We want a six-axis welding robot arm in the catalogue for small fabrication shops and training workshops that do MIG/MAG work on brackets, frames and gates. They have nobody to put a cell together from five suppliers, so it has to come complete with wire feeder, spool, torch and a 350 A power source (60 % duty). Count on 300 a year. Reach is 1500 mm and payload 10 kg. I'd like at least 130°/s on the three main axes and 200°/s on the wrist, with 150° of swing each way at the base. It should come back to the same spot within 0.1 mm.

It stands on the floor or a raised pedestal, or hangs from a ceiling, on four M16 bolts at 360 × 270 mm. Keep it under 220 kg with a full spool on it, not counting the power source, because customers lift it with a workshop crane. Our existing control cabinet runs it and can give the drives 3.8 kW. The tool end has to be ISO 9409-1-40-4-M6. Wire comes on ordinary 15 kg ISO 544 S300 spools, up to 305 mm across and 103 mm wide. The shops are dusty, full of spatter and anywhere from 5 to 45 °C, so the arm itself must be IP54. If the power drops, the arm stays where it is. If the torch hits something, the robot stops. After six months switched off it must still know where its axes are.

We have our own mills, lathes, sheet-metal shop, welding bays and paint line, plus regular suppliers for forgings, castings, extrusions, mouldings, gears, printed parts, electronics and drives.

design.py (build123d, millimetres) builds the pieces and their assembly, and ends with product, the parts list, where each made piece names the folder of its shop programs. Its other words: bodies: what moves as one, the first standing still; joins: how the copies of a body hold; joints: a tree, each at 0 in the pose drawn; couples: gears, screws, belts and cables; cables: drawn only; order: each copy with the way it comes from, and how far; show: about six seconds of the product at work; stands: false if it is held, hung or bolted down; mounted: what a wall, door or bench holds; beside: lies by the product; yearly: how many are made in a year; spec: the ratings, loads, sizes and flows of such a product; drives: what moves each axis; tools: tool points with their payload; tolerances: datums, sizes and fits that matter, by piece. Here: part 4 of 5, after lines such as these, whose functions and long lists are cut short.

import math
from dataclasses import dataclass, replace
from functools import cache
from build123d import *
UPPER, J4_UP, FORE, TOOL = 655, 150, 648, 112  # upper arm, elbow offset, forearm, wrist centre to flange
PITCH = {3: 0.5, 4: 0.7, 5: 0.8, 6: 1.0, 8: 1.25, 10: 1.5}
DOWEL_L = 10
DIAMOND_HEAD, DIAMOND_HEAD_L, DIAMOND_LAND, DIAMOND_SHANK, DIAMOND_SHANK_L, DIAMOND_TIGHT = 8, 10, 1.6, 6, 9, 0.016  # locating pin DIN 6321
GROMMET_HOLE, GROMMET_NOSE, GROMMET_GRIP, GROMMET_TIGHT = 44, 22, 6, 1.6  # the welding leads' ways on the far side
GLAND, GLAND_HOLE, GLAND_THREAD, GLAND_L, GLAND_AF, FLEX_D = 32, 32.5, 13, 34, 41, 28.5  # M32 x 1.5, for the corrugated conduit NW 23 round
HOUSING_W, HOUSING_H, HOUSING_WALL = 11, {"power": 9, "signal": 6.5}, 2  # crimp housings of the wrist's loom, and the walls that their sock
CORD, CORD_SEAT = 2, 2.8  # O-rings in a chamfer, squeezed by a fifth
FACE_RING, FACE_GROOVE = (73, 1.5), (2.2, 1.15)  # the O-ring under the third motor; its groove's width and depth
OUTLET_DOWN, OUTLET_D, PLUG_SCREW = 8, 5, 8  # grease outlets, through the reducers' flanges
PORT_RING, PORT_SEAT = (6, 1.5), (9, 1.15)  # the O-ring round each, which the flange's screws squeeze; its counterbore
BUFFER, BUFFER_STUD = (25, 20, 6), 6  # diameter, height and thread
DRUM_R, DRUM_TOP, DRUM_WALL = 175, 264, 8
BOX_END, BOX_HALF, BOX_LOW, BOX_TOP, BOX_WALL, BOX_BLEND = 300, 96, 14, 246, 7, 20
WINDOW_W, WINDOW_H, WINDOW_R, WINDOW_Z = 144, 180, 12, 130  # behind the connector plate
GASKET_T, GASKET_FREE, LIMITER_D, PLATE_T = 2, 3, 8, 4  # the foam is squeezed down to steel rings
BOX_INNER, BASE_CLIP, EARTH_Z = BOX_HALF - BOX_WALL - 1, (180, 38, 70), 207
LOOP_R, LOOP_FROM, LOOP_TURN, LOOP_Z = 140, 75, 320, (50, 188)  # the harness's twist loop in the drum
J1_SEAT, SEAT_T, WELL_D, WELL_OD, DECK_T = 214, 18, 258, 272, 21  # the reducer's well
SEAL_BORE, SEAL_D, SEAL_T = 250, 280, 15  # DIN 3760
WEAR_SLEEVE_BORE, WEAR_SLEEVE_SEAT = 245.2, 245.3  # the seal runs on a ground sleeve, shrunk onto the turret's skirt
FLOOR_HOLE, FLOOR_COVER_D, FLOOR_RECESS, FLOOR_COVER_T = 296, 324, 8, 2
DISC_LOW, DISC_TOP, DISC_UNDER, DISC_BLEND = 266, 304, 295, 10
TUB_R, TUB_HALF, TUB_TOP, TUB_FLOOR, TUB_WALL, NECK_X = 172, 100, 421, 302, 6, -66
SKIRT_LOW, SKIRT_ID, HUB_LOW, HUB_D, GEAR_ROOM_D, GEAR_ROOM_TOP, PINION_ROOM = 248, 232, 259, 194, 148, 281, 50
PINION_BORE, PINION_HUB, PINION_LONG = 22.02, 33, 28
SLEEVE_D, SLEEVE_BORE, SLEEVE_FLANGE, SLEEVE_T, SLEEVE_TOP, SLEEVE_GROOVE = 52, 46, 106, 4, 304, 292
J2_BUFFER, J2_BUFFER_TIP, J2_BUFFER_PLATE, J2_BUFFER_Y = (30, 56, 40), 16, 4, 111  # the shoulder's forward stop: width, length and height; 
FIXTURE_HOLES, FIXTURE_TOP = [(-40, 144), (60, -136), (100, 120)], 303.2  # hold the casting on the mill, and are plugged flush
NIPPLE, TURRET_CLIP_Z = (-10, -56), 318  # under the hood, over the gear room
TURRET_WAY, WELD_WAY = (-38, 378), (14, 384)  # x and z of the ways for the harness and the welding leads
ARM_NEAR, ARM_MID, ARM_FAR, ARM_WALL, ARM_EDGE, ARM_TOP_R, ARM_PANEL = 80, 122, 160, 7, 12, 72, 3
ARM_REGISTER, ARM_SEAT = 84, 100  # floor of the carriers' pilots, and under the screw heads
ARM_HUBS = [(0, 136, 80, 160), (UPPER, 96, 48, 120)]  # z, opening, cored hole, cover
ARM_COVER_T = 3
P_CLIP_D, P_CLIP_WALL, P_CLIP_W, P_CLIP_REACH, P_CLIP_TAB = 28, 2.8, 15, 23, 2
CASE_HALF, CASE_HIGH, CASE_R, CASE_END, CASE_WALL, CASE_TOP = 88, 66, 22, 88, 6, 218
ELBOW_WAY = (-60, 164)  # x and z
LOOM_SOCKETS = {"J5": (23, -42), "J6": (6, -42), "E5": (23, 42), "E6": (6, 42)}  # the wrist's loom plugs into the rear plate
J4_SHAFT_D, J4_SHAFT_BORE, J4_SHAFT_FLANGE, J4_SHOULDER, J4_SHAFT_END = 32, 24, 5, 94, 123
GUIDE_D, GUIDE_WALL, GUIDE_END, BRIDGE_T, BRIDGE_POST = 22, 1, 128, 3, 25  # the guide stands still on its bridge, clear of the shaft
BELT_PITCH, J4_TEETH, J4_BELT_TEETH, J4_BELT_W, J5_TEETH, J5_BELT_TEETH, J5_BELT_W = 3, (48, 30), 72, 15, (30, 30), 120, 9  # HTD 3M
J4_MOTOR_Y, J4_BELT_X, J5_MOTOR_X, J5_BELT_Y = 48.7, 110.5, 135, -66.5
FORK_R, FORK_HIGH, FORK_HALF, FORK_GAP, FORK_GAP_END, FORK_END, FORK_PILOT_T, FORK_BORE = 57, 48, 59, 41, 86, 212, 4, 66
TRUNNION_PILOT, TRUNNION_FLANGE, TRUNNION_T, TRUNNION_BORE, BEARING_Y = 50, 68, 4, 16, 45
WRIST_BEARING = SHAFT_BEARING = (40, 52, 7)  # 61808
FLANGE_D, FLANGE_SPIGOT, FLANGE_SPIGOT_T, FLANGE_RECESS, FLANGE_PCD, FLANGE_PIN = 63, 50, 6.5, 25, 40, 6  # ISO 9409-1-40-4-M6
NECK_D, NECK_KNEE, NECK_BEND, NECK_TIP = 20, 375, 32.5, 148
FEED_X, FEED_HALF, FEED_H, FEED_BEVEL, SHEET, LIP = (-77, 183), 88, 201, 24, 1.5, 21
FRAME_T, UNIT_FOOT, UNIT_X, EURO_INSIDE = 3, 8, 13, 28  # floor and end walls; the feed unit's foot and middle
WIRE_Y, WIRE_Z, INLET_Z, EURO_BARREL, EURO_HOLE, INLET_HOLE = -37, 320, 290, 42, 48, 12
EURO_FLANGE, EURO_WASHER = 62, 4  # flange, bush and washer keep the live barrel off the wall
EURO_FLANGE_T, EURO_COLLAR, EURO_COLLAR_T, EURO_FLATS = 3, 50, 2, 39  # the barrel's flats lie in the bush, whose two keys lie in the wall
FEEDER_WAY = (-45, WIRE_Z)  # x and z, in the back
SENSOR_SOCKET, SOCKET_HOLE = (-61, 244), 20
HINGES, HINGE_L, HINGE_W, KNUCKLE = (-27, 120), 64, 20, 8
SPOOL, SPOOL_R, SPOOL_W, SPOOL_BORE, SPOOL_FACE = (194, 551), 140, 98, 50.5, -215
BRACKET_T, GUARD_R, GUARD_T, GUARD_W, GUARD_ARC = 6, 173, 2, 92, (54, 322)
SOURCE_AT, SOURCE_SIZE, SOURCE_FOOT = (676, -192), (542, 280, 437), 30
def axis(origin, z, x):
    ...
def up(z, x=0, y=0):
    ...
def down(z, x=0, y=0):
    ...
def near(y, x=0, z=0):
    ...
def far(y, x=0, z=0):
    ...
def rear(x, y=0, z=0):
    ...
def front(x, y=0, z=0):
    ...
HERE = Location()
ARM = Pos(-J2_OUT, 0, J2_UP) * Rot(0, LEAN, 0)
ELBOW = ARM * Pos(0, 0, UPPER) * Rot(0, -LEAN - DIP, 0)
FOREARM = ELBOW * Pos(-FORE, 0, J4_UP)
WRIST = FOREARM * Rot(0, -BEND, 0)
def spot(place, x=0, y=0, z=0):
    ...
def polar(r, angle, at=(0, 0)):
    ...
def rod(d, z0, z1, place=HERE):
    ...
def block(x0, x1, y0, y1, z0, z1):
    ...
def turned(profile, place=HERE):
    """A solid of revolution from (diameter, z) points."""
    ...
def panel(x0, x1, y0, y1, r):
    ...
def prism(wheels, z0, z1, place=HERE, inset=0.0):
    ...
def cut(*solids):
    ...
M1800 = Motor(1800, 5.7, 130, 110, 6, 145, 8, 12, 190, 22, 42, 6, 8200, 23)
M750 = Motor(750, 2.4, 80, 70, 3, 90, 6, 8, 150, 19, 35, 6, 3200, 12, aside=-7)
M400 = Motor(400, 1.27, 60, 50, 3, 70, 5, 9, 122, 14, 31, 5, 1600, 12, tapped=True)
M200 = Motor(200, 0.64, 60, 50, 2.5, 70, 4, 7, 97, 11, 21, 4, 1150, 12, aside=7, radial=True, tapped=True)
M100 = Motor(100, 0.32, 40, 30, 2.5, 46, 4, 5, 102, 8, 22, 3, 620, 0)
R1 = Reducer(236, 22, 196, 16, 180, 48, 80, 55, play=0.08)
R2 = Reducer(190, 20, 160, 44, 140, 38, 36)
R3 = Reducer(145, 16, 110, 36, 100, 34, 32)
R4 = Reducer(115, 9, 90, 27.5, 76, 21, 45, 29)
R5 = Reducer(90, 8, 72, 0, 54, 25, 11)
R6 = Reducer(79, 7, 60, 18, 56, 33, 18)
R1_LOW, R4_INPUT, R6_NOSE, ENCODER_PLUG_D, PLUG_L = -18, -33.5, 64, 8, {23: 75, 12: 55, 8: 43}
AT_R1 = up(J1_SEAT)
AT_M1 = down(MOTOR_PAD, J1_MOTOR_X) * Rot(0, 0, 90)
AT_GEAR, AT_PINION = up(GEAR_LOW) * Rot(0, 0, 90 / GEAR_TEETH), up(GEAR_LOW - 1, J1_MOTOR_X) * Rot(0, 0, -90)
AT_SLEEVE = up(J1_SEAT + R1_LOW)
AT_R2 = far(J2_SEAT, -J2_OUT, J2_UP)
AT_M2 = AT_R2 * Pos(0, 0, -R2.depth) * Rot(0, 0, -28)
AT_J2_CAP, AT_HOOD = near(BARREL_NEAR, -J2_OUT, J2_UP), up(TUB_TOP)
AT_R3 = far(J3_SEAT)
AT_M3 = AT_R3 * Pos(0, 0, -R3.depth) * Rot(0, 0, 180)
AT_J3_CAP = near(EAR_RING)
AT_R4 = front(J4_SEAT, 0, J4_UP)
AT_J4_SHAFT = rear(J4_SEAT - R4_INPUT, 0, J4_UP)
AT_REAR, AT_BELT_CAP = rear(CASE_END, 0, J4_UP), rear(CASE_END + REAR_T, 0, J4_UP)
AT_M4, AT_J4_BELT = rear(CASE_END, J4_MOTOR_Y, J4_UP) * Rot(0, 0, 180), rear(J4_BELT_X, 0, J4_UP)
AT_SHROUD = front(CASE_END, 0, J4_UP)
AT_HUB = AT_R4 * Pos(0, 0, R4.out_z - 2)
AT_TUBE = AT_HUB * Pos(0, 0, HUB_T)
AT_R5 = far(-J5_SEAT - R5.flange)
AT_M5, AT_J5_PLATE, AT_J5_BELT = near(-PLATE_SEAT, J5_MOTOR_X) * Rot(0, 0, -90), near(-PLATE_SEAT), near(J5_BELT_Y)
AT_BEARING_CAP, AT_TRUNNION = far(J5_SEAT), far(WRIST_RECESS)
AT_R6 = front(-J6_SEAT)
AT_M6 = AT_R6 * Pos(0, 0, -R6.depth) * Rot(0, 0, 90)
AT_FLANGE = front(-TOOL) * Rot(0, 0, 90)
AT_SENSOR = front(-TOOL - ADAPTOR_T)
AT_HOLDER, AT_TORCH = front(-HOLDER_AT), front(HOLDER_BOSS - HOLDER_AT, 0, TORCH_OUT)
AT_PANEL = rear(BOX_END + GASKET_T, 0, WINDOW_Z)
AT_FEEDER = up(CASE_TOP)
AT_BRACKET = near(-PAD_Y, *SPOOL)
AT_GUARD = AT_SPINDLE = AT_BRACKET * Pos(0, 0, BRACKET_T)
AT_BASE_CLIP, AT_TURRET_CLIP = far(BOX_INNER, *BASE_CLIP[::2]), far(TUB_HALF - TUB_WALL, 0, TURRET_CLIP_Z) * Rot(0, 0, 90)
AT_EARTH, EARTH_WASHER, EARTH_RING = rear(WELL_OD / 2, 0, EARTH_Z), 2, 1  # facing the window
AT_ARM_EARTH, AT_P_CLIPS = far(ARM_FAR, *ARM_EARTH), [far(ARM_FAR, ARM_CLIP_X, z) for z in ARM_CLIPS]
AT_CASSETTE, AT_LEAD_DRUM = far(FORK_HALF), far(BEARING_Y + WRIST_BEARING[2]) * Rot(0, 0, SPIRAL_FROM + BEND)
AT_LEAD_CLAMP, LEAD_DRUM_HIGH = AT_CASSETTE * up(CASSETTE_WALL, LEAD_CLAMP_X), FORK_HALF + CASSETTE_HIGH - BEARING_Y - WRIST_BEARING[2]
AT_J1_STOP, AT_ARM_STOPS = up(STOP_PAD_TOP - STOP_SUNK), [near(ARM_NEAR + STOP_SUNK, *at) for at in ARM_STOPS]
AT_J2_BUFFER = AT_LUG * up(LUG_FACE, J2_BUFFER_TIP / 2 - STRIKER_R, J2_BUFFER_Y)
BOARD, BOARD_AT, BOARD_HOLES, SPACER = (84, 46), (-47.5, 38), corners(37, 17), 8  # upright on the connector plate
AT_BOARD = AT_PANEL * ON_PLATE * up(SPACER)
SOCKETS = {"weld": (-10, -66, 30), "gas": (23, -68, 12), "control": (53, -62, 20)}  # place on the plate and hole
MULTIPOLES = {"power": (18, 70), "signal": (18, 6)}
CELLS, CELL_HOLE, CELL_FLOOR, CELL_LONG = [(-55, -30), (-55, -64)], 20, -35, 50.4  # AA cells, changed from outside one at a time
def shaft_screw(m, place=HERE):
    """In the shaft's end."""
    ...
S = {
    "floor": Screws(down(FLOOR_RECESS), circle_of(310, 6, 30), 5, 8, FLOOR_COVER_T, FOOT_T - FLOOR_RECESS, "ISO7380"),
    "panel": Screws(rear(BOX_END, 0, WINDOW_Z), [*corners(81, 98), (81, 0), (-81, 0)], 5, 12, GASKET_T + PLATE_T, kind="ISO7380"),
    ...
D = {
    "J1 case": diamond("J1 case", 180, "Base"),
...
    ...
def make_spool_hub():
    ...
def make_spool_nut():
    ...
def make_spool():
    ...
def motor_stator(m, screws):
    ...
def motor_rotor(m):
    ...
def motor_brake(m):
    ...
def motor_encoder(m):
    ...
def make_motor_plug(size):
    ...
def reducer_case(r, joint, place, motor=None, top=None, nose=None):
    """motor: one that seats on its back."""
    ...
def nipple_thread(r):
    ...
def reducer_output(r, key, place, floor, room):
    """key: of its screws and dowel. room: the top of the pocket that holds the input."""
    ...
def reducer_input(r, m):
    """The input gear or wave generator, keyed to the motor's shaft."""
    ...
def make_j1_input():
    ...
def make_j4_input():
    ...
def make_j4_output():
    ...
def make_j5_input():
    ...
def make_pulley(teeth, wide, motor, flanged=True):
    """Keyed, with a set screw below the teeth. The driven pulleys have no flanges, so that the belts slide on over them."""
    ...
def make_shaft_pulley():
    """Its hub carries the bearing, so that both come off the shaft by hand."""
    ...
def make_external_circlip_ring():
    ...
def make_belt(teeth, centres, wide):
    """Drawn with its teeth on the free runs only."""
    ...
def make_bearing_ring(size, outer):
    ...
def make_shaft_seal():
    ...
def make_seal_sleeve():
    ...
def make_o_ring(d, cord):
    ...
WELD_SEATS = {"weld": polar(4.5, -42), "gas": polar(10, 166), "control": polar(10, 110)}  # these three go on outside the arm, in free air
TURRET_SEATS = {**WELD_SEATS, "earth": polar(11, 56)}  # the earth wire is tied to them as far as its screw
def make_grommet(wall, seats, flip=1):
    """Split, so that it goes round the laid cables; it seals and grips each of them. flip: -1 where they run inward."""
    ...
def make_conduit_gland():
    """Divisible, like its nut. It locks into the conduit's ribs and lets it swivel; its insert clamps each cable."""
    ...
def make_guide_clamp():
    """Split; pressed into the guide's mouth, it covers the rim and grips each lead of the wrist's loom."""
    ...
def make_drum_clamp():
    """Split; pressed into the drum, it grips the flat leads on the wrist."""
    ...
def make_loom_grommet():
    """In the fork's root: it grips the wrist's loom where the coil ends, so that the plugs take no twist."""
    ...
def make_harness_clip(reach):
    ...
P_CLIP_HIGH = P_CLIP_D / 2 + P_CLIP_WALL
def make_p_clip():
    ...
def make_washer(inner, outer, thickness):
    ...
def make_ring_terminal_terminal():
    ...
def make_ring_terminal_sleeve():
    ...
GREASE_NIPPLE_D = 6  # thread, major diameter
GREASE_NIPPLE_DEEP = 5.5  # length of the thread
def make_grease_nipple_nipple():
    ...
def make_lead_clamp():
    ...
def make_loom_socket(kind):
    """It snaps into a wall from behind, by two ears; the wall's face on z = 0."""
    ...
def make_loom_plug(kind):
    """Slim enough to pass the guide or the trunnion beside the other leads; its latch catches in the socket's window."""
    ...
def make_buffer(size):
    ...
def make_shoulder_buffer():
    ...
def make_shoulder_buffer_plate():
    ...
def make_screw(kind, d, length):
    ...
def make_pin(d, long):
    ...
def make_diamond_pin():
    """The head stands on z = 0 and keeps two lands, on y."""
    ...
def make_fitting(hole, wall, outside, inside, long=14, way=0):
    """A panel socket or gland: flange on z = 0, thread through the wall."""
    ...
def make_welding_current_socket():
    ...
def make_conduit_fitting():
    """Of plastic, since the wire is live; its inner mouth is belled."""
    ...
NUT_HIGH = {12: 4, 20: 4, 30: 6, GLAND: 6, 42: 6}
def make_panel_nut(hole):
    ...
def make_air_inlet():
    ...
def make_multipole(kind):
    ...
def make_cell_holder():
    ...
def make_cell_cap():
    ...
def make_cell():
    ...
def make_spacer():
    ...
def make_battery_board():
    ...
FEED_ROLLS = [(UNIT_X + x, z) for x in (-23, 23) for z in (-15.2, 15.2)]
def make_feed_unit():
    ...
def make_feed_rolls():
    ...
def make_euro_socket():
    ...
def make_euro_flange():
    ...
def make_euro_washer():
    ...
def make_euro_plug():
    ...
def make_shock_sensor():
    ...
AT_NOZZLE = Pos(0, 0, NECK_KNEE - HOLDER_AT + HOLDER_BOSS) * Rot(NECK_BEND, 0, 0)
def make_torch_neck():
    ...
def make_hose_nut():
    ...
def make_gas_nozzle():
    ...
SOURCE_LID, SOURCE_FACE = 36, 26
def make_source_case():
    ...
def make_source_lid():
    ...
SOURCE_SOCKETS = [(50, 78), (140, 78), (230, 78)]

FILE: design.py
def make_source_front():
    (_, wide, high), low = SOURCE_SIZE, SOURCE_FOOT
    with BuildPart() as face:
        add(block(SOURCE_FACE, SOURCE_FACE + 20, 4, wide - 4, low + 4, high - 3))
        for z in range(low + 96, low + 270, 31):  # louvres
            with BuildSketch(Plane.XZ.offset(-4)):
                Polygon((2, z), (SOURCE_FACE + 1, z + 6), (SOURCE_FACE + 1, z + 22), (2, z + 5), align=None)
            extrude(amount=8 - wide)
        add([rod(20, 0, 20, front(SOURCE_FACE, y, high - 72)) for y in (32, 78, 124)])
        add([rod(10, 0, 3, front(SOURCE_FACE, y, high - 26)) for y in (48, 82, 116)])
        cut(*(block(SOURCE_FACE, SOURCE_FACE + 2, 150, 226, z, z + 38) for z in (high - 52, high - 102)))
        add([turned([(0, 0), (44, 0), (44, 14), (32, 16), (28, 44), (0, 44)], front(SOURCE_FACE, y, z)) for y, z in SOURCE_SOCKETS])
    return face.part


def make_source_foot():
    with BuildPart() as foot:
        add(prism(panel(-22, 22, -24, 24, 4), 0, SOURCE_FOOT))
    return foot.part


def make_source_screw():
    with BuildPart() as head:
        add(turned([(0, 0), (12, 0), (11, 2), (6, 3.5), (0, 3.5)]))
    return head.part


# ================================================================ screws and dowels, by link and body
HOMES = [
    (HERE, "base", ["floor", "panel", "J1 stop", "J1 case", "multipole", "board", "earth", "base clip"]),
    (HERE, "turret", ["J1 carrier", "sleeve", "J1 motor", "hood", "J2 case", "J2 motor", "J2 cap", "J2 buffer", "bracket", "spindle", "guard", "turret clip"]),
    (HERE, "J1 input", ["gear"]),
    (HERE, "J2 rotor", ["J2 input"]),
    (ELBOW, "J3 rotor", ["J3 input"]),
    (WRIST, "J6 rotor", ["J6 input"]),
    (ARM, "upper arm", ["J2 carrier", "J3 carrier", "J2 cover", "J3 cover", "J2 stop", "J3 stop", "arm clips", "arm earth"]),
    (ELBOW, "elbow", ["J3 case", "J3 motor", "J3 cap", "J4 case", "J4 motor", "rear", "shroud", "bridge", "belt cap", "feeder", "feeder back"]),
    (ELBOW, "J4 input", ["J4 shaft"]),
    (ELBOW, "forearm", ["hub", "tube"]),
    (FOREARM, "forearm", ["fork", "J5 case", "bearing cap", "J5 motor", "J5 plate", "cassette", "lead clamp", "near cover", "far cover"]),
    (WRIST, "wrist", ["J5 output", "trunnion", "lead drum", "J6 case", "J6 motor"]),
    (WRIST, "flange", ["flange", "adaptor", "sensor", "pinch"]),
]
SETS, COUNT = {}, {}  # each set: its link, body and copies
for link, body, keys in HOMES:
    for key in keys:
        name, first = S[key].name, COUNT.get(S[key].name, 0)
        COUNT[name] = first + len(S[key].spots)
        SETS[key] = (link, body, [f"{name}-{k + 1}" for k in range(first, COUNT[name])])
PINS = {}  # each dowel: its link, body and copy
for key, dowel in D.items():
    COUNT[dowel.name] = COUNT.get(dowel.name, 0) + 1
    PINS[key] = (*SETS["rear" if dowel in REAR_DOWELS else key][:2], f"{dowel.name}-{COUNT[dowel.name]}")


def screws(name):
    sets = [(SETS[key][0], S[key]) for key in SETS if S[key].name == name]
    screw = make_screw(sets[0][1].kind, sets[0][1].d, sets[0][1].length)
    return [link * place * screw for link, s in sets for place in s.places(s.grip)]


def dowels(name):
    return [PINS[key][0] * dowel.place * (up(-dowel.deep) * make_pin(dowel.d, DOWEL_L) if dowel.relief is None else Rot(0, 0, dowel.relief) * make_diamond_pin())
            for key, dowel in D.items() if dowel.name == name]


MOTORS = {1: (M1800, HERE, AT_M1), 2: (M1800, HERE, AT_M2), 3: (M750, ELBOW, AT_M3), 4: (M400, ELBOW, AT_M4), 5: (M200, FOREARM, AT_M5), 6: (M100, WRIST, AT_M6)}


def motor_parts(part, *axes):
    m, _, place = MOTORS[axes[0]]
    shape = motor_stator(m, S[f"J{axes[0]} motor"].on(place)) if part == "stator" else {"rotor": motor_rotor, "brake": motor_brake, "encoder": motor_encoder}[part](m)
    return [MOTORS[k][1] * MOTORS[k][2] * shape for k in axes]


def socket_of(k, size):
    m, link, place = MOTORS[k]
    return link * place * m.socket(size)


def both(piece, *places):
    return [place * piece for place in places]


AT_PULLEYS = [ELBOW * AT_J4_BELT, ELBOW * AT_M4 * up(J4_BELT_X - CASE_END), FOREARM * far(J5_BELT_Y), FOREARM * AT_J5_BELT * Pos(J5_MOTOR_X, 0, 0) * Rot(0, 0, -90)]
SET_SCREW, AT_PINION_SCREW = 4, AT_PINION * PINION_SCREW.place * up((M1800.shaft - PINION_HUB) / 2)
AT_SET_SCREWS = [place * far(d / 2) for place, d in zip(AT_PULLEYS[1:], (M400.shaft, R5.input_d, M200.shaft))]
AT_COVERS = [ARM * far(ARM_FAR, 0, z) for z, *_ in ARM_HUBS]
AT_BUFFERS = [*(AT_J1_STOP * b.place for b in J1_BUFFERS), ARM * AT_ARM_STOPS[0] * ARM_BUFFERS[0].place, *(ARM * AT_ARM_STOPS[1] * b.place for b in ARM_BUFFERS)]
AT_EARTHS = [AT_EARTH, ARM * AT_ARM_EARTH]
AT_NIPPLES = [GREASE_INLET.places()[0], AT_R2 * nipple_thread(R2).place, ELBOW * AT_R3 * nipple_thread(R3).place]
AT_LOOM = {lead: ELBOW * AT_BELT_CAP * Pos(*at) for lead, at in LOOM_SOCKETS.items()}
AT_COUPLINGS = {lead: FOREARM * AT_CASSETTE * place for lead, place in COUPLINGS.items()}
AT_HOUSINGS = {kind: [place for places in (AT_LOOM, AT_COUPLINGS) for lead, place in places.items() if kind_of(lead) == kind] for kind in HOUSING_H}
AT_PLUGS = {size: [socket_of(k, size) for k in axes] for size, axes in ((23, (1, 2)), (12, (3, 4, 5)), (8, (1, 2, 3, 4, 5)))}
AT_SOCKETS = {name: AT_PANEL * Pos(x, y, PLATE_T) for name, (x, y, _) in SOCKETS.items()}
AT_EURO, AT_INLET = ELBOW * front(FEED_X[0], WIRE_Y, WIRE_Z), ELBOW * rear(FEED_X[1], WIRE_Y, INLET_Z)
AT_EURO_PLUG = AT_EURO * up(EURO_COLLAR_T)
AT_SENSOR_SOCKET = ELBOW * front(FEED_X[0], *SENSOR_SOCKET)
AT_GUIDE = AT_BRACKET * AT_CONDUIT
AT_CELLS = [AT_PANEL * Pos(x, y, PLATE_T) for x, y in CELLS]
AT_PLUG_SCREWS = [*(link * plug.place * up(-0.6) for link, (plug, _, _) in zip((HERE, HERE, ELBOW), OUTLETS.values())), *(up(FIXTURE_TOP, x, y) for x, y in FIXTURE_HOLES)]
AT_PORTS = [link * port for link, (_, _, port) in zip((HERE, HERE, ELBOW), OUTLETS.values())]
AT_SOURCE = up(0, *SOURCE_AT)
AT_SEAL, AT_SPOOL = up(DRUM_TOP), AT_SPINDLE * Pos(0, 0, SPOOL_LOW)
FITTINGS = {"weld": (30, 36, 16), "gas": (12, 12, 12), "control": (20, 22, 10)}  # thread, body, length behind the wall


def via(body, link, *points, along=None):
    """Stations of a cable or a bundle: body, point and direction. Where no direction is given, it passes in an even curve."""
    return [(body, spot(link, *point), along and spot(link, *along) - spot(link)) for point in points]


def traced(body, link, path, steps):
    """Stations on a curve that runs from 0 to 1."""
    return [via(body, link, path(k / steps), along=tuple(path(k / steps + 0.001) - path(k / steps - 0.001)))[0] for k in range(steps + 1)]


def joined(legs):
    stations = [station for leg in legs for station in leg]
    for k, (body, point, along) in enumerate(stations):
        if along is None:
            a, b = point - stations[k - 1][1], stations[k + 1][1] - point
            along = a * (b.length / a.length) + b * (a.length / b.length)
        yield body, point, along.normalized()


def laid(*legs, order=1):
    """A bundle's frames, each (body, place), with z along it and free of twist; x is the robot's at its first station, or with order -1 at its last."""
    frames, across, last = [], Vector(1, 0, 0), None
    for body, point, along in list(joined(legs))[::order]:
        if last and last.cross(along).length > 0.001:
            across = across.rotate(Axis((0, 0, 0), last.cross(along)), last.get_angle(along))
        frames.append((body, axis(point, along, across)))
        last = along
    return frames[::order]


def through_wall(body, link, x, face, z, outward, depths):
    return via(body, link, *[(x, face + depth, z) for depth in depths[::outward]], along=(0, outward, 0))


def twist_loop(t):
    """Round the drum and up the axis: a metre of free harness between its clips, for 165 degrees each way."""
    return Vector(*polar(LOOP_R * (1 - t**6) ** 2, LOOP_FROM + LOOP_TURN * t), LOOP_Z[0] + (LOOP_Z[1] - LOOP_Z[0]) * t**6)


COVER_FACE, ELBOW_FACE, FEEDER_FACE, ARM_WAY, UP, OUT = ARM_FAR + ARM_COVER_T, CASE_HALF + 0.3, FEED_HALF + SHEET, 122, (0, 0, 1), (0, 1, 0)
IN_GLAND, IN_GROMMET, FLEX_TOP = (-2, 12, GLAND_L), (GROMMET_NOSE - GROMMET_GRIP - 2, GROMMET_NOSE + 2), COVER_FACE + GLAND_L

THROUGH_J1 = laid(via("base", up(BASE_CLIP[2], *BASE_CLIP[:2]), (7, 0, 0), (-7, 0, 0), along=(-1, 0, 0)), via("base", HERE, (124, 60, 63), along=(-0.7, 0.69, -0.2)), traced("base", HERE, twist_loop, 20),
                  via("turret", HERE, (0, 0, TURRET_CLIP_Z + 6), along=UP), order=-1)


def arch(body, a, b, along, steps=6):
    """Stations on half a circle from a to b, which leaves a along that direction; without its two ends."""
    mid, across, rise = (a + b) / 2, (a - b) / 2, Vector(along) * (a - b).length / 2
    return traced(body, HERE, lambda t: mid + across * math.cos(math.pi * t) + rise * math.sin(math.pi * t), steps)[1:-1]


def outer_loop(body, link, way, axis_at):
    """From the height of a cover's gland, straight over a way in a casting, round to that gland on the joint's axis."""
    start = via(body, link, (way[0], FLEX_TOP, way[1]), along=OUT)
    return start + arch(body, start[0][1], spot(ARM, 0, FLEX_TOP, axis_at), OUT)


def backward(stations):
    return [(body, point, -along) for body, point, along in reversed(stations)]


THROUGH_ARM = laid(through_wall("turret", HERE, TURRET_WAY[0], TUB_HALF, TURRET_WAY[1], 1, IN_GLAND), outer_loop("turret", HERE, TURRET_WAY, 0), through_wall("upper arm", ARM, 0, COVER_FACE, 0, -1, IN_GLAND),
                   via("upper arm", ARM, (0, ARM_WAY + 10, 12), along=(0, -1, 1)), via("upper arm", ARM, (0, ARM_WAY + 4, 56), (0, ARM_WAY + 4, UPPER - 56), along=UP),
                   via("upper arm", ARM, (0, ARM_WAY + 10, UPPER - 12), along=(0, 1, 1)), through_wall("upper arm", ARM, 0, COVER_FACE, UPPER, 1, IN_GLAND),
                   backward(outer_loop("elbow", ELBOW, ELBOW_WAY, UPPER)), through_wall("elbow", ELBOW, ELBOW_WAY[0], ELBOW_FACE, ELBOW_WAY[1], -1, IN_GLAND))
BESIDE_ARM = laid(via("turret", HERE, (WELD_WAY[0], TUB_HALF - 12, WELD_WAY[1]), along=OUT), through_wall("turret", HERE, WELD_WAY[0], TUB_HALF, WELD_WAY[1], 1, IN_GROMMET),
                  via("turret", HERE, (24, 214, 412), (12, 300, 466), (-82, 306, 556)), via("upper arm", ARM, (10, 209, 107)),
                  *(via("upper arm", ARM * clip, (-P_CLIP_REACH, 9, P_CLIP_HIGH), (-P_CLIP_REACH, -9, P_CLIP_HIGH), along=(0, -1, 0)) for clip in AT_P_CLIPS),
                  via("upper arm", ARM, (44, 184, 591)), via("elbow", ELBOW, (68, 189, 36), (52, 208, 178), (-14, 200, 288)), through_wall("elbow", ELBOW, FEEDER_WAY[0], FEEDER_FACE, FEEDER_WAY[1], -1, IN_GROMMET))
GLAND_FRAMES = (1, 10, 17, 26)  # where the conduits end, in the harness's way through the arm
AT_GLANDS = [THROUGH_ARM[k][1] * Rot(0, flip, 0) * up(-IN_GLAND[1]) for k, flip in zip(GLAND_FRAMES, (0, 180, 0, 180))]
AT_GLAND_NUTS = [place * down(-wall) for place, wall in zip(AT_GLANDS, (TUB_WALL, ARM_COVER_T, ARM_COVER_T, CASE_WALL))]
AT_GROMMETS = {name: frame[1] * Rot(0, flip, 0) * up(-IN_GROMMET[1]) for name, frame, flip in (("turret", BESIDE_ARM[2], 0), ("feeder", BESIDE_ARM[-2], 180))}

if __name__ == "__main__":
    assembly = Compound(children=[
        make_base(),  # Base-1
        down(FLOOR_RECESS) * make_floor_cover(),  # Floor cover-1
        rear(BOX_END, 0, WINDOW_Z) * make_connector_gasket(),  # Connector gasket-1
        *both(make_washer(5.3, LIMITER_D, GASKET_T), *S["panel"].places()),  # Gasket ring
        AT_PANEL * make_connector_plate(),  # Connector plate-1
        AT_PANEL * Pos(*MULTIPOLES["power"], PLATE_T) * make_multipole("power"),  # Multipole socket-1
        AT_PANEL * Pos(*MULTIPOLES["signal"], PLATE_T) * make_multipole("signal"),  # Signal multipole socket-1
        AT_SOCKETS["weld"] * make_welding_current_socket(),  # Welding current socket-1
        AT_SOCKETS["gas"] * make_fitting(12, PLATE_T, 12, 12, way=4),  # Bulkhead fitting-1
        *both(make_conduit_fitting(), AT_INLET, AT_GUIDE),  # Conduit fitting
        *both(make_fitting(20, PLATE_T, 22, 10, 3), AT_SOCKETS["control"], AT_SENSOR_SOCKET),  # Signal socket
        AT_SOCKETS["weld"] * down(-PLATE_T) * make_panel_nut(30),  # Panel nut M30-1
        *both(make_panel_nut(12), AT_SOCKETS["gas"] * down(-PLATE_T), AT_INLET * down(-FRAME_T), AT_GUIDE * down(-BRACKET_T)),  # Panel nut M12
        *both(make_panel_nut(20), AT_SOCKETS["control"] * down(-PLATE_T), AT_SENSOR_SOCKET * down(-FRAME_T), *(p * down(-PLATE_T) for p in AT_CELLS)),  # Panel nut M20
        *both(make_spacer(), *(AT_PANEL * p for p in spacer_threads().places())),  # Board spacer
        AT_BOARD * make_battery_board(),  # Battery board-1
        *both(make_cell_holder(), *AT_CELLS),  # Cell holder
        *both(make_cell(), *(p * up(CELL_FLOOR) for p in AT_CELLS)),  # Lithium cell
        *both(make_cell_cap(), *AT_CELLS),  # Cell cap
        *both(make_washer(6.4, 12, EARTH_WASHER), *AT_EARTHS),  # Contact washer
        *both(make_ring_terminal_terminal(), *(p * up(EARTH_WASHER) for p in AT_EARTHS)),  # Earth terminal
        *both(make_ring_terminal_sleeve(), *(p * up(EARTH_WASHER) for p in AT_EARTHS)),  # Earth terminal sleeve
        AT_BASE_CLIP * make_harness_clip(BOX_INNER - BASE_CLIP[1]),  # Short harness clip-1
        AT_TURRET_CLIP * make_harness_clip(TUB_HALF - TUB_WALL),  # Harness clip-1
        *both(make_p_clip(), *(ARM * p for p in AT_P_CLIPS)),  # Welding lead clip
        *both(make_pin(PLUG_SCREW, PLUG_SCREW), *(p * down(0) for p in AT_PLUG_SCREWS)),  # Plug screw
        *both(make_grease_nipple_nipple(), *AT_NIPPLES),  # Grease nipple
        up(J1_SEAT - CORD / 2) * make_o_ring(R1.body, CORD),  # Reducer O-ring-1
        *both(make_o_ring(M1800.pilot, CORD), AT_M1 * up(CORD / 2), AT_M2 * up(CORD / 2)),  # Motor O-ring
        ELBOW * AT_M3 * up(FACE_GROOVE[1] / 2) * make_o_ring(*FACE_RING),  # Small motor O-ring-1
        *both(make_o_ring(*PORT_RING), *(p * up(-PORT_SEAT[1] / 2) for p in AT_PORTS)),  # Port O-ring
        AT_J1_STOP * make_base_stop(),  # Base stop-1
        *both(make_arm_stop(), *(ARM * p for p in AT_ARM_STOPS)),  # Arm stop
        *both(make_buffer(BUFFER), *AT_BUFFERS),  # Stop buffer
        AT_J2_BUFFER * make_shoulder_buffer(),  # Shoulder buffer-1
        AT_J2_BUFFER * make_shoulder_buffer_plate(),  # Shoulder buffer plate-1
        AT_SEAL * make_shaft_seal(),  # Turret lip seal-1
        up(SKIRT_LOW) * make_seal_sleeve(),  # Seal sleeve-1
        AT_R1 * reducer_case(R1, "J1", AT_R1, top=R1.out_z - 5),  # J1 reducer case-1
        AT_R1 * reducer_output(R1, "J1 carrier", AT_R1, R1_LOW, R1.out_z),  # J1 reducer carrier-1
        AT_R1 * make_j1_input(),  # J1 reducer input-1
        AT_GEAR * make_centre_gear(),  # Centre gear-1
        AT_PINION * make_pinion(),  # Pinion-1
        AT_PINION_SCREW * make_pin(5, PINION_SCREW.length),  # Pinion set screw-1
        AT_SLEEVE * make_cable_sleeve(),  # Cable sleeve-1
        up(SLEEVE_GROOVE) * make_o_ring(SLEEVE_O_RING, CORD),  # Sleeve O-ring-1
        make_turret(),  # Turret-1
        AT_HOOD * make_motor_hood(),  # Motor hood-1
        AT_J2_CAP * make_shoulder_cap(),  # Shoulder cap-1
        *motor_parts("stator", 1, 2),  # Motor 1800 W stator
        *motor_parts("rotor", 1, 2),  # Motor 1800 W rotor
        *motor_parts("brake", 1, 2),  # Motor 1800 W brake
        *motor_parts("encoder", 1, 2),  # Motor 1800 W encoder
        *both(make_motor_plug(23), *AT_PLUGS[23]),  # Motor plug M23
        *both(make_motor_plug(12), *AT_PLUGS[12]),  # Motor plug M12
        *both(make_motor_plug(8), *AT_PLUGS[8]),  # Motor plug M8
        AT_R2 * reducer_case(R2, "J2", AT_R2, M1800, R2.out_z - 6),  # J2 reducer case-1
        AT_R2 * reducer_output(R2, "J2 carrier", ARM.inverse() * AT_R2, -R2.depth + 16.2, 9),  # J2 reducer carrier-1
        AT_M2 * reducer_input(R2, M1800),  # J2 reducer input-1
        ARM * make_upper_arm(),  # Upper arm-1
        AT_COVERS[0] * make_shoulder_cover(),  # Shoulder cover-1
        AT_COVERS[1] * make_elbow_cover(),  # Elbow cover-1
        ARM * far(ARM_SEAT) * make_j2_clamp_ring(),  # J2 clamp ring-1
        ARM * far(ARM_SEAT, 0, UPPER) * make_j3_clamp_ring(),  # J3 clamp ring-1
        *both(make_conduit_gland(), *AT_GLANDS),  # Conduit gland
        *both(make_panel_nut(GLAND), *AT_GLAND_NUTS),  # Gland nut
        AT_GROMMETS["turret"] * make_grommet(TUB_WALL, TURRET_SEATS),  # Turret grommet-1
        AT_GROMMETS["feeder"] * make_grommet(SHEET, WELD_SEATS, -1),  # Feeder grommet-1
        ELBOW * make_elbow_housing(),  # Elbow housing-1
        ELBOW * AT_R3 * reducer_case(R3, "J3", AT_R3, M750, R3.out_z - 6),  # J3 reducer case-1
        ELBOW * AT_R3 * reducer_output(R3, "J3 carrier", ARM.inverse() * ELBOW * AT_R3, -R3.depth + 16.2, 10),  # J3 reducer carrier-1
        ELBOW * AT_M3 * reducer_input(R3, M750),  # J3 reducer input-1
        *motor_parts("stator", 3),  # Motor 750 W stator
        *motor_parts("rotor", 3),  # Motor 750 W rotor
        *motor_parts("brake", 3),  # Motor 750 W brake
        *motor_parts("encoder", 3),  # Motor 750 W encoder
        ELBOW * AT_J3_CAP * make_elbow_cap(),  # Elbow cap-1
        ELBOW * AT_R4 * reducer_case(R4, "J4", AT_R4),  # J4 reducer case-1
        ELBOW * AT_R4 * make_j4_output(),  # J4 reducer output-1
        ELBOW * AT_R4 * make_j4_input(),  # J4 wave generator-1
        ELBOW * AT_J4_SHAFT * make_drive_shaft(),  # Drive shaft-1
        ELBOW * AT_REAR * make_rear_plate(),  # Rear plate-1
        ELBOW * AT_SHROUD * make_shaft_guard(),  # Shaft guard-1
        ELBOW * AT_BELT_CAP * up(BRIDGE_POST) * make_guide_bridge(),  # Guide bridge-1
        *both(make_washer(4.3, 8, BRIDGE_POST), *(ELBOW * p for p in S["bridge"].places())),  # Bridge post
        *both(make_loom_socket("power"), *AT_HOUSINGS["power"]),  # Loom power socket
        *both(make_loom_socket("signal"), *AT_HOUSINGS["signal"]),  # Loom signal socket
        *both(make_loom_plug("power"), *AT_HOUSINGS["power"]),  # Loom power plug
        *both(make_loom_plug("signal"), *AT_HOUSINGS["signal"]),  # Loom signal plug
        ELBOW * rear(J4_SHOULDER, 0, J4_UP) * make_bearing_ring(SHAFT_BEARING, True),  # Shaft bearing outer ring-1
        ELBOW * rear(J4_SHOULDER, 0, J4_UP) * make_bearing_ring(SHAFT_BEARING, False),  # Shaft bearing inner ring-1
        ELBOW * AT_J4_SHAFT * AT_KEY * make_parallel_key_key(),  # Shaft key-1
        ELBOW * AT_J4_SHAFT * up(J4_GROOVE) * make_external_circlip_ring(),  # Shaft circlip-1
        *motor_parts("stator", 4),  # Motor 400 W stator
        *motor_parts("rotor", 4),  # Motor 400 W rotor
        *motor_parts("brake", 4),  # Motor 400 W brake
        *motor_parts("encoder", 4),  # Motor 400 W encoder
        AT_PULLEYS[0] * make_shaft_pulley(),  # J4 shaft pulley-1
        AT_PULLEYS[1] * make_pulley(J4_TEETH[1], J4_BELT_W, M400),  # J4 motor pulley-1
        AT_PULLEYS[2] * make_pulley(J5_TEETH[0], J5_BELT_W, M200, flanged=False),  # J5 shaft pulley-1
        AT_PULLEYS[3] * make_pulley(J5_TEETH[1], J5_BELT_W, M200),  # J5 pulley-1
        *both(make_pin(3, SET_SCREW), *(p * down(SET_SCREW) for p in AT_SET_SCREWS)),  # Set screw
        ELBOW * AT_J4_BELT * make_belt(J4_TEETH, J4_MOTOR_Y, J4_BELT_W),  # J4 belt-1
        ELBOW * AT_BELT_CAP * make_belt_cap(),  # Belt cap-1
        ELBOW * AT_BELT_CAP * AIR_INLET.places()[0] * make_air_inlet(),  # Purge air inlet-1
        ELBOW * AT_HUB * make_forearm_hub(),  # Forearm hub-1
        ELBOW * front(GUIDE_END, 0, J4_UP) * make_cable_guide(),  # Cable guide-1
        ELBOW * AT_BUSH * make_guide_bush(),  # Guide bush-1
        ELBOW * rear(GUIDE_END, 0, J4_UP) * make_guide_clamp(),  # Guide clamp-1
        ELBOW * AT_TUBE * make_forearm_tube(),  # Forearm tube-1
        FOREARM * make_wrist_fork(),  # Wrist fork-1
        *both(make_fork_cover(), FOREARM * near(-FORK_HALF), FOREARM * far(FORK_HALF)),  # Fork cover
        FOREARM * AT_R5 * reducer_case(R5, "J5", AT_R5, top=R5.out_z - 3.5),  # J5 reducer case-1
        WRIST * AT_R5 * reducer_output(R5, "J5 output", AT_R5, 3.2, 12.2),  # J5 reducer output-1
        FOREARM * AT_R5 * make_j5_input(),  # J5 wave generator-1
        FOREARM * AT_J5_PLATE * make_motor_plate(),  # Motor plate-1
        *motor_parts("stator", 5),  # Motor 200 W stator
        *motor_parts("rotor", 5),  # Motor 200 W rotor
        *motor_parts("brake", 5),  # Motor 200 W brake
        *motor_parts("encoder", 5),  # Motor 200 W encoder
        FOREARM * AT_J5_BELT * make_belt(J5_TEETH, J5_MOTOR_X, J5_BELT_W),  # J5 belt-1
        FOREARM * rear(FORK_END + FORK_PILOT_T) * make_loom_grommet(),  # Loom grommet-1
        FOREARM * AT_CASSETTE * make_lead_cassette(),  # Lead cassette-1
        WRIST * AT_LEAD_DRUM * make_lead_drum(),  # Lead drum-1
        WRIST * AT_LEAD_DRUM * make_drum_clamp(),  # Drum clamp-1
        WRIST * AT_LEAD_DRUM * up(LEAD_DRUM_HIGH) * make_lead_lid(),  # Lead lid-1
        FOREARM * AT_LEAD_CLAMP * make_lead_clamp(),  # Lead clamp-1
        FOREARM * AT_BEARING_CAP * make_bearing_cap(),  # Bearing cap-1
        FOREARM * far(BEARING_Y) * make_bearing_ring(WRIST_BEARING, True),  # Wrist bearing outer ring-1
        FOREARM * far(BEARING_Y) * make_bearing_ring(WRIST_BEARING, False),  # Wrist bearing inner ring-1
        WRIST * make_wrist_body(),  # Wrist body-1
        WRIST * AT_TRUNNION * make_trunnion(),  # Trunnion-1
        WRIST * AT_R6 * reducer_case(R6, "J6", AT_R6, M100, nose=R6_NOSE),  # J6 reducer case-1
        WRIST * AT_R6 * reducer_output(R6, "flange", AT_R6, -R6.depth + 10.2, 11),  # J6 reducer output-1
        WRIST * AT_M6 * reducer_input(R6, M100),  # J6 wave generator-1
        *motor_parts("stator", 6),  # Motor 100 W stator
        *motor_parts("rotor", 6),  # Motor 100 W rotor
        *motor_parts("brake", 6),  # Motor 100 W brake
        *motor_parts("encoder", 6),  # Motor 100 W encoder
        WRIST * AT_FLANGE * make_tool_flange(),  # Tool flange-1
        WRIST * AT_FLANGE * Pos(FLANGE_PCD / 2, 0, -0.75 * FLANGE_PIN_L) * make_pin(FLANGE_PIN, FLANGE_PIN_L),  # Dowel pin-1
        WRIST * AT_FLANGE * make_sensor_adaptor(),  # Sensor adaptor-1
        WRIST * AT_SENSOR * make_shock_sensor(),  # Shock sensor-1
        WRIST * AT_HOLDER * make_torch_holder(),  # Torch holder-1
        WRIST * AT_TORCH * make_torch_neck(),  # Torch neck-1
        WRIST * AT_TORCH * make_hose_nut(),  # Hose package nut-1
        WRIST * AT_TORCH * AT_NOZZLE * make_gas_nozzle(),  # Gas nozzle-1
        ELBOW * AT_FEEDER * make_feeder_frame(),  # Feeder frame-1
        ELBOW * AT_FEEDER * make_feeder_back(),  # Feeder back-1
        ELBOW * AT_FEEDER * make_feeder_lid(),  # Feeder lid-1
        *both(make_hinge_fixed_leaf(), *(ELBOW * up(HINGE_Z, x) for x in HINGES)),  # Hinge fixed leaf
        *both(make_hinge_lid_leaf(), *(ELBOW * up(HINGE_Z, x) for x in HINGES)),  # Hinge lid leaf
        ELBOW * AT_LATCH * make_latch_body(),  # Latch body-1
        ELBOW * AT_LATCH * make_latch_slide(),  # Latch slide-1
        ELBOW * AT_FEEDER * make_feed_unit(),  # Wire feed unit-1
        *both(make_feed_rolls(), *(ELBOW * near(WIRE_Y, x, WIRE_Z + z) for x, z in FEED_ROLLS)),  # Feed roll
        AT_EURO * make_euro_socket(),  # Euro socket-1
        AT_EURO * make_euro_flange(),  # Euro flange-1
        AT_EURO * down(-FRAME_T) * make_euro_washer(),  # Euro washer-1
        AT_EURO * down(-FRAME_T - EURO_WASHER) * make_panel_nut(EURO_BARREL),  # Panel nut M42-1
        AT_EURO_PLUG * make_euro_plug(),  # Euro plug-1
        AT_BRACKET * make_spool_bracket(),  # Spool bracket-1
        AT_GUARD * make_guard_back(),  # Guard back-1
        AT_GUARD * Rot(0, 0, GUARD_ARC[0]) * make_guard_band(),  # Guard band-1
        AT_SPINDLE * make_spindle(),  # Spool spindle-1
        AT_SPINDLE * make_spool_hub(),  # Spool hub-1
        AT_SPINDLE * Pos(0, 0, SPOOL_LOW + SPOOL_W) * make_spool_nut(),  # Spool nut-1
        AT_SPOOL * make_spool(),  # Wire spool-1
        AT_SOURCE * make_source_case(),  # Power source case-1
        AT_SOURCE * make_source_lid(),  # Power source lid-1
        AT_SOURCE * make_source_front(),  # Power source front-1
        *both(make_source_foot(), *(AT_SOURCE * Pos(x, y, 0) for x in (66, SOURCE_SIZE[0] - 86) for y in (28, SOURCE_SIZE[1] - 28))),  # Power source foot
        *both(make_source_screw(), *(AT_SOURCE * side(y, x, SOURCE_SIZE[2] - 20) for side, y in ((near, 0), (far, SOURCE_SIZE[1])) for x in (48, 266, 492))),  # Power source screw
        *dowels("Dowel pin 3x10"),  # Dowel pin 3x10
        *dowels("Dowel pin 4x10"),  # Dowel pin 4x10
        *dowels("Diamond pin"),  # Diamond pin

        *screws("Cap screw M3x6"),  # Cap screw M3x6
        *screws("Cap screw M3x10"),  # Cap screw M3x10
        *screws("Cap screw M3x12"),  # Cap screw M3x12
        *screws("Cap screw M3x16"),  # Cap screw M3x16
        *screws("Cap screw M3x25"),  # Cap screw M3x25
        *screws("Cap screw M4x10"),  # Cap screw M4x10
        *screws("Cap screw M4x12"),  # Cap screw M4x12
        *screws("Cap screw M4x16"),  # Cap screw M4x16
        *screws("Cap screw M4x20"),  # Cap screw M4x20
        *screws("Cap screw M4x35"),  # Cap screw M4x35
        *screws("Cap screw M5x12"),  # Cap screw M5x12
        *screws("Cap screw M5x16"),  # Cap screw M5x16
        *screws("Cap screw M5x20"),  # Cap screw M5x20
        *screws("Cap screw M5x55"),  # Cap screw M5x55
        *screws("Cap screw M6x12"),  # Cap screw M6x12
        *screws("Cap screw M6x16"),  # Cap screw M6x16
        *screws("Cap screw M6x20"),  # Cap screw M6x20
        *screws("Cap screw M6x30"),  # Cap screw M6x30
        *screws("Cap screw M8x25"),  # Cap screw M8x25
        *screws("Cap screw M8x35"),  # Cap screw M8x35
        *screws("Cap screw M8x40"),  # Cap screw M8x40
        *screws("Cap screw M8x80"),  # Cap screw M8x80
        *screws("Cap screw M10x35"),  # Cap screw M10x35
        *screws("Cap screw M10x40"),  # Cap screw M10x40
        *screws("Cap screw M10x45"),  # Cap screw M10x45
        *screws("Countersunk screw M6x16"),  # Countersunk screw M6x16
        *screws("Button screw M3x5"),  # Button screw M3x5
        *screws("Button screw M5x8"),  # Button screw M5x8
        *screws("Button screw M5x12"),  # Button screw M5x12
    ])


# ================================================================ the product
def copies(*names):
    """Copies by name; a name without a number is its piece's first."""
    return [n if n.rpartition("-")[2].isdigit() else n + "-1" for n in names]


def several(name, count):
    return [f"{name}-{k + 1}" for k in range(count)]


def way(place, direction=(0, 0, 1)):
    return [round(v, 5) for v in spot(place, *direction) - spot(place)]


def motor(k, *parts):
    return [f"Motor {MOTORS[k][0].watts} W {part}-{2 if k == 2 else 1}" for part in parts or ("stator", "rotor", "brake", "encoder")]


def made(name, material, finish):
    return {"folder": name.lower().replace(" ", "_"), "material": material, "finish": finish}


def bought(name, material, finish, grams, *threads, **more):
    return {"bought": name, "material": material, "finish": finish, "grams": grams, **({"threads": [t for group in threads for t in group]} if threads else {}), **more}


def thread(male, d, pitch, z0, z1, place=HERE):
    return [{"male": male, "d": d, "pitch": pitch, "from": list(spot(place, z=z0)), "to": list(spot(place, z=z1))}]


ORANGE, IRON, ALLOY, BAR = "#ff6a0a paint", "ductile iron", "aluminium A356", "aluminium 6061-T6"
PIECES = {name: made(name, material, finish) for material, finish, names in [
    (IRON, ORANGE, ["Base", "Turret"]),
    (ALLOY, ORANGE, ["Motor hood", "Shoulder cap", "Upper arm", "Elbow housing", "Elbow cap", "Belt cap", "Forearm tube", "Wrist fork", "Fork cover", "Wrist body"]),
    (BAR, ORANGE, ["Rear plate", "Forearm hub"]),
    (BAR, "aluminium", ["Bearing cap", "Sensor adaptor", "Torch holder"]),
    ("acetal (POM)", "white plastic", ["Guide bush"]),
    ("PA12", "grey plastic", ["Shaft guard", "Lead cassette", "Lead drum"]),
    ("steel DC01", ORANGE, ["Floor cover", "Connector plate", "Shoulder cover", "Elbow cover", "Feeder back", "Feeder lid"]),
    ("mild steel S235", ORANGE, ["Base stop", "Arm stop", "Spool bracket", "Feeder frame"]),
    ("mild steel S235", "zinc steel", ["Motor plate", "Guide bridge", "Cable guide"]),
    ("structural steel S355", "zinc steel", ["J2 clamp ring", "J3 clamp ring"]),
    ("steel C45", "blackened steel", ["Cable sleeve", "Drive shaft", "Trunnion"]),
    ("steel C45", ORANGE, ["Tool flange"]),
    ("case-hardening steel 16MnCr5", "steel", ["Pinion"]),
    ("alloy steel 42CrMo4", "steel", ["Centre gear"]),  # hobbed from quenched and tempered bar, so that no hardening warps it
    ("foam", "black rubber", ["Connector gasket"]),  # closed-cell EPDM
    ("PC", "clear", ["Guard back", "Guard band", "Lead lid"]),
    ("FR4", "green", ["Battery board"]),
] for name in names}
for k in (1, 3, 4, 5, 6):
    m, _, place = MOTORS[k]
    unit = f"AC servo motor {m.watts} W, {m.torque} N m, 3000 rpm, flange {m.side}, shaft {m.shaft} x {m.shaft_l}, with oil seal, 24 V brake {round(1.5 * m.torque, 1)} N m and 17-bit absolute encoder"
    unit += "" if m.plug else ", with two flat high-flex leads of 0.7 m, 600 V"
    PIECES |= {
        f"Motor {m.watts} W stator": bought(unit, "steel", "black paint", round(0.56 * m.grams), *[S[f"J{k} motor"].on(place).threads()] * m.tapped),
        f"Motor {m.watts} W rotor": bought(unit, "steel", "steel", round(0.24 * m.grams), shaft_screw(m).threads()),
        f"Motor {m.watts} W brake": bought(unit, "steel", "black paint", round(0.16 * m.grams), *(thread(True, size, 1, 0, 8, m.socket(size)) for size in (m.plug, ENCODER_PLUG_D) if m.plug)),
        f"Motor {m.watts} W encoder": bought(unit, "PA6", "black plastic", round(0.04 * m.grams))}
# The reducers' main bearings take thrust both ways, so the arm may stand on the floor or on a raised bracket, or hang from a ceiling; the first axis stays plumb.
UNITS = {1: "cycloidal reducer, hollow, size 50, 32.54 to 1, 490 N m, main bearings for 1764 N m, bore 55, grease port in the flange", 2: "cycloidal reducer, size 60, 121 to 1, 600 N m, main bearings for 2000 N m, for flange 130, grease port in the flange",
         3: "cycloidal reducer, size 20, 121 to 1, 167 N m, main bearings for 882 N m, for flange 80, grease port in the flange", 4: "strain wave reducer, hollow unit 25, 50 to 1, 39 N m, with crossed roller bearing, bore 29",
         5: "strain wave reducer, flat unit 20, 80 to 1, 24 N m, with crossed roller bearing", 6: "strain wave reducer, unit 17, 50 to 1, 16 N m, with crossed roller bearing, for flange 40"}
SOURCE, HUB_UNIT, TORCH, FEED = "MIG/MAG inverter power source 400 V, 350 A", "spool hub 50 with drag brake", "robot MIG torch 350 A with hose package of 1.2 m", "wire feed unit 24 V 80 W, four rolls, insulated from its foot, with gas valve 24 V"
POWER_M12, ENCODER_M8 = "power connector M12, M-coded, 5 poles and earth, 630 V 8 A", "encoder connector M8, keyed, screened, 8 poles, 30 V"
CRIMP = {"power": "crimp connector, 3 mm pitch, keyed, 6 poles, 600 V 5 A", "signal": "crimp connector, 2 mm pitch, keyed, 8 poles, 250 V 2 A"}
EURO = "Euro central socket with two flats, keyed insulating flange, bush and washer"
BLOCK_BUFFER, ORANGE_RUBBER = f"tapered polyurethane block buffer {J2_BUFFER[1]} x {J2_BUFFER[0]} x {J2_BUFFER[2]}, 92 Shore A, bonded to a steel plate", ORANGE.replace("paint", "rubber")
PIECES |= {
    "J1 reducer case": bought(UNITS[1], "alloy steel", "grey steel", 4600),
    "J1 reducer carrier": bought(UNITS[1], "alloy steel", "steel", 9300, S["sleeve"].on(AT_R1).threads()),
    "J1 reducer input": bought(UNITS[1], "alloy steel", "steel", 1000, S["gear"].on(AT_R1).threads()),
    "J2 reducer case": bought(UNITS[2], "alloy steel", "grey steel", 4300, S["J2 motor"].on(AT_R2).threads()),
    "J2 reducer carrier": bought(UNITS[2], "alloy steel", "steel", 5600, S["J2 carrier"].on(ARM.inverse() * AT_R2).threads(), nipple_thread(R2).threads()),
    "J2 reducer input": bought(UNITS[2], "alloy steel", "steel", 210),
    "J3 reducer case": bought(UNITS[3], "alloy steel", "grey steel", 2100, S["J3 motor"].on(AT_R3).threads()),
    "J3 reducer carrier": bought(UNITS[3], "alloy steel", "steel", 2460, S["J3 carrier"].on(ARM.inverse() * ELBOW * AT_R3).threads(), nipple_thread(R3).threads()),
    "J3 reducer input": bought(UNITS[3], "alloy steel", "steel", 140),
    "J4 reducer case": bought(UNITS[4], "alloy steel", "grey steel", 1050),
    "J4 reducer output": bought(UNITS[4], "bearing steel", "steel", 800, S["hub"].on(AT_R4).threads()),
    "J4 wave generator": bought(UNITS[4], "alloy steel", "steel", 230, S["J4 shaft"].on(AT_R4).threads()),
    "J5 reducer case": bought(UNITS[5], "alloy steel", "grey steel", 400),
    "J5 reducer output": bought(UNITS[5], "bearing steel", "steel", 300, S["J5 output"].on(AT_R5).threads()),
    "J5 wave generator": bought(UNITS[5], "alloy steel", "steel", 30),
    "J6 reducer case": bought(UNITS[6], "alloy steel", ORANGE, 330, S["J6 motor"].on(AT_R6).threads()),
    "J6 reducer output": bought(UNITS[6], "bearing steel", "steel", 380, S["flange"].on(AT_R6).threads()),
    "J6 wave generator": bought(UNITS[6], "alloy steel", "steel", 35),
    "Motor plug M23": bought("power plug M23, keyed, 5 poles and earth, 630 V 30 A", "brass", "nickel", 110, thread(False, 23, 1, 0, 8)),
    "Motor plug M12": bought(f"plug of {POWER_M12}", "brass", "nickel", 25, thread(False, 12, 1, 0, 8)),
    "Motor plug M8": bought(f"plug of {ENCODER_M8}", "brass", "nickel", 10, thread(False, 8, 1, 0, 8)),
    **{f"Loom {kind} {half}": bought(f"{words} of {CRIMP[kind]}", "PA6", "black plastic", grams) for kind in CRIMP for half, words, grams in (("socket", "snap-in panel housing", 2), ("plug", "latching cable housing", 1))},
    "Lead clamp": bought("twin clamp for flat cables, in two halves", "PA6", "black plastic", 2),
    "Drum clamp": bought(f"split clamping plug {TRUNNION_BORE} for two flat cables", "rubber NBR", "black rubber", 1.4),
    "Guide clamp": bought(f"split clamping plug {GUIDE_BORE} for four cables, with collar", "rubber NBR", "black rubber", 4),
    "Conduit gland": bought(f"divisible swivel gland M{GLAND} x 1.5 for corrugated conduit NW 23, with sealing strain relief for eight cables", "PA6", "black plastic", 32, thread(True, GLAND, 1.5, 0, -GLAND_THREAD)),
    "Gland nut": bought(f"divisible lock nut M{GLAND} x 1.5", "PA6-GF30", "black plastic", 4, thread(False, GLAND, 1.5, 0, NUT_HIGH[GLAND])),
    "Turret lip seal": bought("rotary shaft seal 250 x 280 x 15, type AS with dust lip, nbr", "rubber NBR", "black rubber", 230),
    "Seal sleeve": bought(f"shaft wear sleeve {WEAR_SLEEVE_BORE} x {SEAL_BORE} x {DISC_LOW - SKIRT_LOW}, hard-chromed, plunge-ground to Ra 0.4; shrunk on with sealant", "steel", "chrome", 255),
    "Port O-ring": {"bought": f"ORING {PORT_RING[0]}x{PORT_RING[1]}"},
    "Reducer O-ring": {"bought": f"ORING {R1.body}x{CORD}"},
    "Motor O-ring": {"bought": f"ORING {M1800.pilot}x{CORD}"},
    "Small motor O-ring": {"bought": f"ORING {FACE_RING[0]}x{FACE_RING[1]}"},
    "Grease nipple": bought("grease nipple M6, DIN 71412 A, straight", "zinc steel", "zinc steel", 3.1, thread(True, GREASE_NIPPLE_D, 1, -GREASE_NIPPLE_DEEP, 0)),
    "Plug screw": bought("set screw M8 x 8, flat point, with sealant", "steel", ORANGE, 2.6, thread(True, PLUG_SCREW, PITCH[PLUG_SCREW], 0, PLUG_SCREW)),
    "Sleeve O-ring": {"bought": f"ORING {SLEEVE_O_RING}x{CORD}"},
    "Shaft bearing outer ring": bought("ball bearing 61808-2RS, 40 x 52 x 7", "bearing steel", "steel", 21),
    "Shaft bearing inner ring": bought("ball bearing 61808-2RS, 40 x 52 x 7", "bearing steel", "steel", 12),
    "Wrist bearing outer ring": bought("ball bearing 61808-2RS, 40 x 52 x 7", "bearing steel", "steel", 21),
    "Wrist bearing inner ring": bought("ball bearing 61808-2RS, 40 x 52 x 7", "bearing steel", "steel", 12),
    "Shaft key": bought("parallel key DIN6885 A 3 x 3 x 16, steel C45", "steel C45", "bright steel", 1.1),
    "Shaft circlip": bought("shaft circlip DIN 471 30 x 1.5, groove 28.6 x 1.6", "spring steel", "blackened spring steel", 3.158, flexible=True),
    "J4 shaft pulley": bought("timing pulley HTD 3M, 48 teeth, 15 mm belt, no flanges, hub 40, bore 30, keyway", "steel", "steel", 140),
    "J4 motor pulley": bought("timing pulley HTD 3M, 30 teeth, 15 mm belt, bore 14, keyway", "steel", "steel", 65, thread(False, 3, 0.5, M400.shaft / 2, 12.5, far(0))),
    "J5 shaft pulley": bought("timing pulley HTD 3M, 30 teeth, 9 mm belt, no flanges, bore 11, keyway", "aluminium 6061", "aluminium", 14, thread(False, 3, 0.5, M200.shaft / 2, 12.5, far(0))),
    "J5 pulley": bought("timing pulley HTD 3M, 30 teeth, 9 mm belt, bore 11, keyway", "aluminium 6061", "aluminium", 18, thread(False, 3, 0.5, M200.shaft / 2, 12.5, far(0))),
    "Set screw": bought("set screw M3 x 4, flat point", "steel", "black steel", 0.2, thread(True, 3, 0.5, 0, SET_SCREW)),
    "Pinion set screw": bought("set screw M5 x 6, flat point, thread lock", "steel", "black steel", 0.7, thread(True, 5, 0.8, 0, PINION_SCREW.length)),
    "J4 belt": bought(f"timing belt HTD 3M, 3 mm pitch, 15 wide, endless, {J4_BELT_TEETH * BELT_PITCH} long", "rubber", "black rubber", 7, flexible=True),
    "J5 belt": bought(f"timing belt HTD 3M, 3 mm pitch, 9 wide, endless, {J5_BELT_TEETH * BELT_PITCH} long", "rubber", "black rubber", 7, flexible=True),
    "Stop buffer": bought(f"polyurethane buffer {BUFFER[0]} x {BUFFER[1]}, 92 Shore A, with stud M{BUFFER[2]}", "TPU", ORANGE_RUBBER, 18, thread(True, BUFFER[2], PITCH[BUFFER[2]], 0, -BUFFER_STUD)),
    "Shoulder buffer": bought(BLOCK_BUFFER, "TPU", ORANGE_RUBBER, 56),
    "Shoulder buffer plate": bought(BLOCK_BUFFER, "steel", "zinc steel", 52),
    "Turret grommet": bought("split sealing grommet for four cables, hole 44, wall 6", "rubber NBR", "black rubber", 22),
    "Loom grommet": bought("split clamping grommet for four cables, hole 66", "rubber NBR", "black rubber", 36),
    "Feeder grommet": bought("split sealing grommet for three cables, hole 44, wall 1.5", "rubber NBR", "black rubber", 18),
    **{name: bought(f"rubber-lined cable clamp 40, in two halves, on a hexagon stem M6, {reach} high", "steel", "zinc steel", grams, S["turret clip"].on(AT_TURRET_CLIP).threads())
       for name, reach, grams in (("Harness clip", TUB_HALF - TUB_WALL, 80), ("Short harness clip", BOX_INNER - BASE_CLIP[1], 50))},
    "Welding lead clip": bought("rubber-lined P-clip 28 x 15, DIN 3016", "steel", "zinc steel", 20),
    "Bridge post": bought(f"spacer sleeve 4.3 x 8 x {BRIDGE_POST}", "steel", "zinc steel", 7),
    "Gasket ring": bought("spacer ring 5.3 x 8 x 2", "steel", "zinc steel", 0.4),
    "Contact washer": bought("toothed contact washer M6", "steel", "zinc steel", 1.2),
    "Earth terminal": bought("crimp ring terminal M6, yellow, 4-6 mm2", "copper, tinned", "tin", 1.87),
    "Earth terminal sleeve": bought("crimp ring terminal M6, yellow, 4-6 mm2", "pvc", "yellow plastic", 0.19),
    "Multipole socket": bought("heavy-duty multipole socket, size 16B, keyed, 40 contacts and earth, 500 V 16 A", "aluminium", "grey paint", 300),
    "Signal multipole socket": bought("heavy-duty multipole socket, size 16B, keyed, 72 signal contacts, 250 V 10 A", "aluminium", "grey paint", 280),
    "Welding current socket": bought("welding cable panel socket 95 mm2, 500 A, insulated, with two keys against turning", "brass", "black plastic", 210, thread(True, 30, 1.5, 0, -20)),
    "Bulkhead fitting": bought("bulkhead quick coupling M12 for gas hose", "brass", "black steel", 22, thread(True, 12, 1, 0, -16)),
    "Conduit fitting": bought("insulating quick coupling M12 for wire conduit", "PA6-GF30", "black plastic", 4, thread(True, 12, 1, 0, -12)),
    "Signal socket": bought("circular panel socket M20, keyed, 12 poles, 10 A", "PA6", "black plastic", 18, thread(True, 20, 1.5, 0, -14)),
    **{f"Panel nut M{d}": bought(f"panel nut M{d} x {p}", "brass", "brass", g, thread(False, d, p, 0, NUT_HIGH[d])) for d, p, g in ((12, 1, 5), (20, 1.5, 9), (30, 1.5, 21), (42, 1.5, 30))},
    "Board spacer": bought("hexagon standoff M3 x 8, male and female", "brass", "brass", 2, thread(True, 3, 0.5, 0, -PLATE_T), thread(False, 3, 0.5, SPACER, SPACER - 6)),
    "Cell holder": bought("panel holder for one AA cell, with spring, lead and keyed plug", "PA6", "black plastic", 12, thread(True, CELL_HOLE, 1.5, 0, -14), thread(True, CELL_HOLE, 1.5, 2.5, 10)),
    "Cell cap": bought("sealing screw cap of a panel cell holder", "PA6", "black plastic", 4, thread(False, CELL_HOLE, 1.5, 2.5, 10.5)),
    "Lithium cell": bought("lithium thionyl chloride cell ER14505, 3.6 V 2.4 Ah, not rechargeable", "steel", "#5b3f9e plastic", 18),
    "Purge air inlet": bought("hose barb 6 with thread M6 and sintered filter", "brass", "nickel", 5, thread(True, 6, 1, 0, -4)),
    "Dowel pin": {"bought": f"ISO2338 {FLANGE_PIN}x{FLANGE_PIN_L}"},
    **{dowel.name: {"bought": f"ISO2338 {dowel.d}x{DOWEL_L}"} for dowel in D.values() if dowel.relief is None},
    "Diamond pin": bought(f"diamond locating pin DIN 6321 C {DIAMOND_HEAD} x {DIAMOND_HEAD_L}, press-in shank {DIAMOND_SHANK} n6, hardened", "steel", "steel", 5),
    "Shock sensor": bought("torch shock sensor 24 V, insulated, with break contact", "aluminium", "aluminium", 520),
    "Torch neck": bought(TORCH, "brass", "brass", 560, thread(True, NECK_D, 1.5, 0, -14)),
    "Hose package nut": bought("union nut M20 x 1.5 of the torch's hose package", "brass", "brass", 110, thread(False, NECK_D, 1.5, 0, -16)),
    "Gas nozzle": bought(TORCH, "brass", "brass", 75),
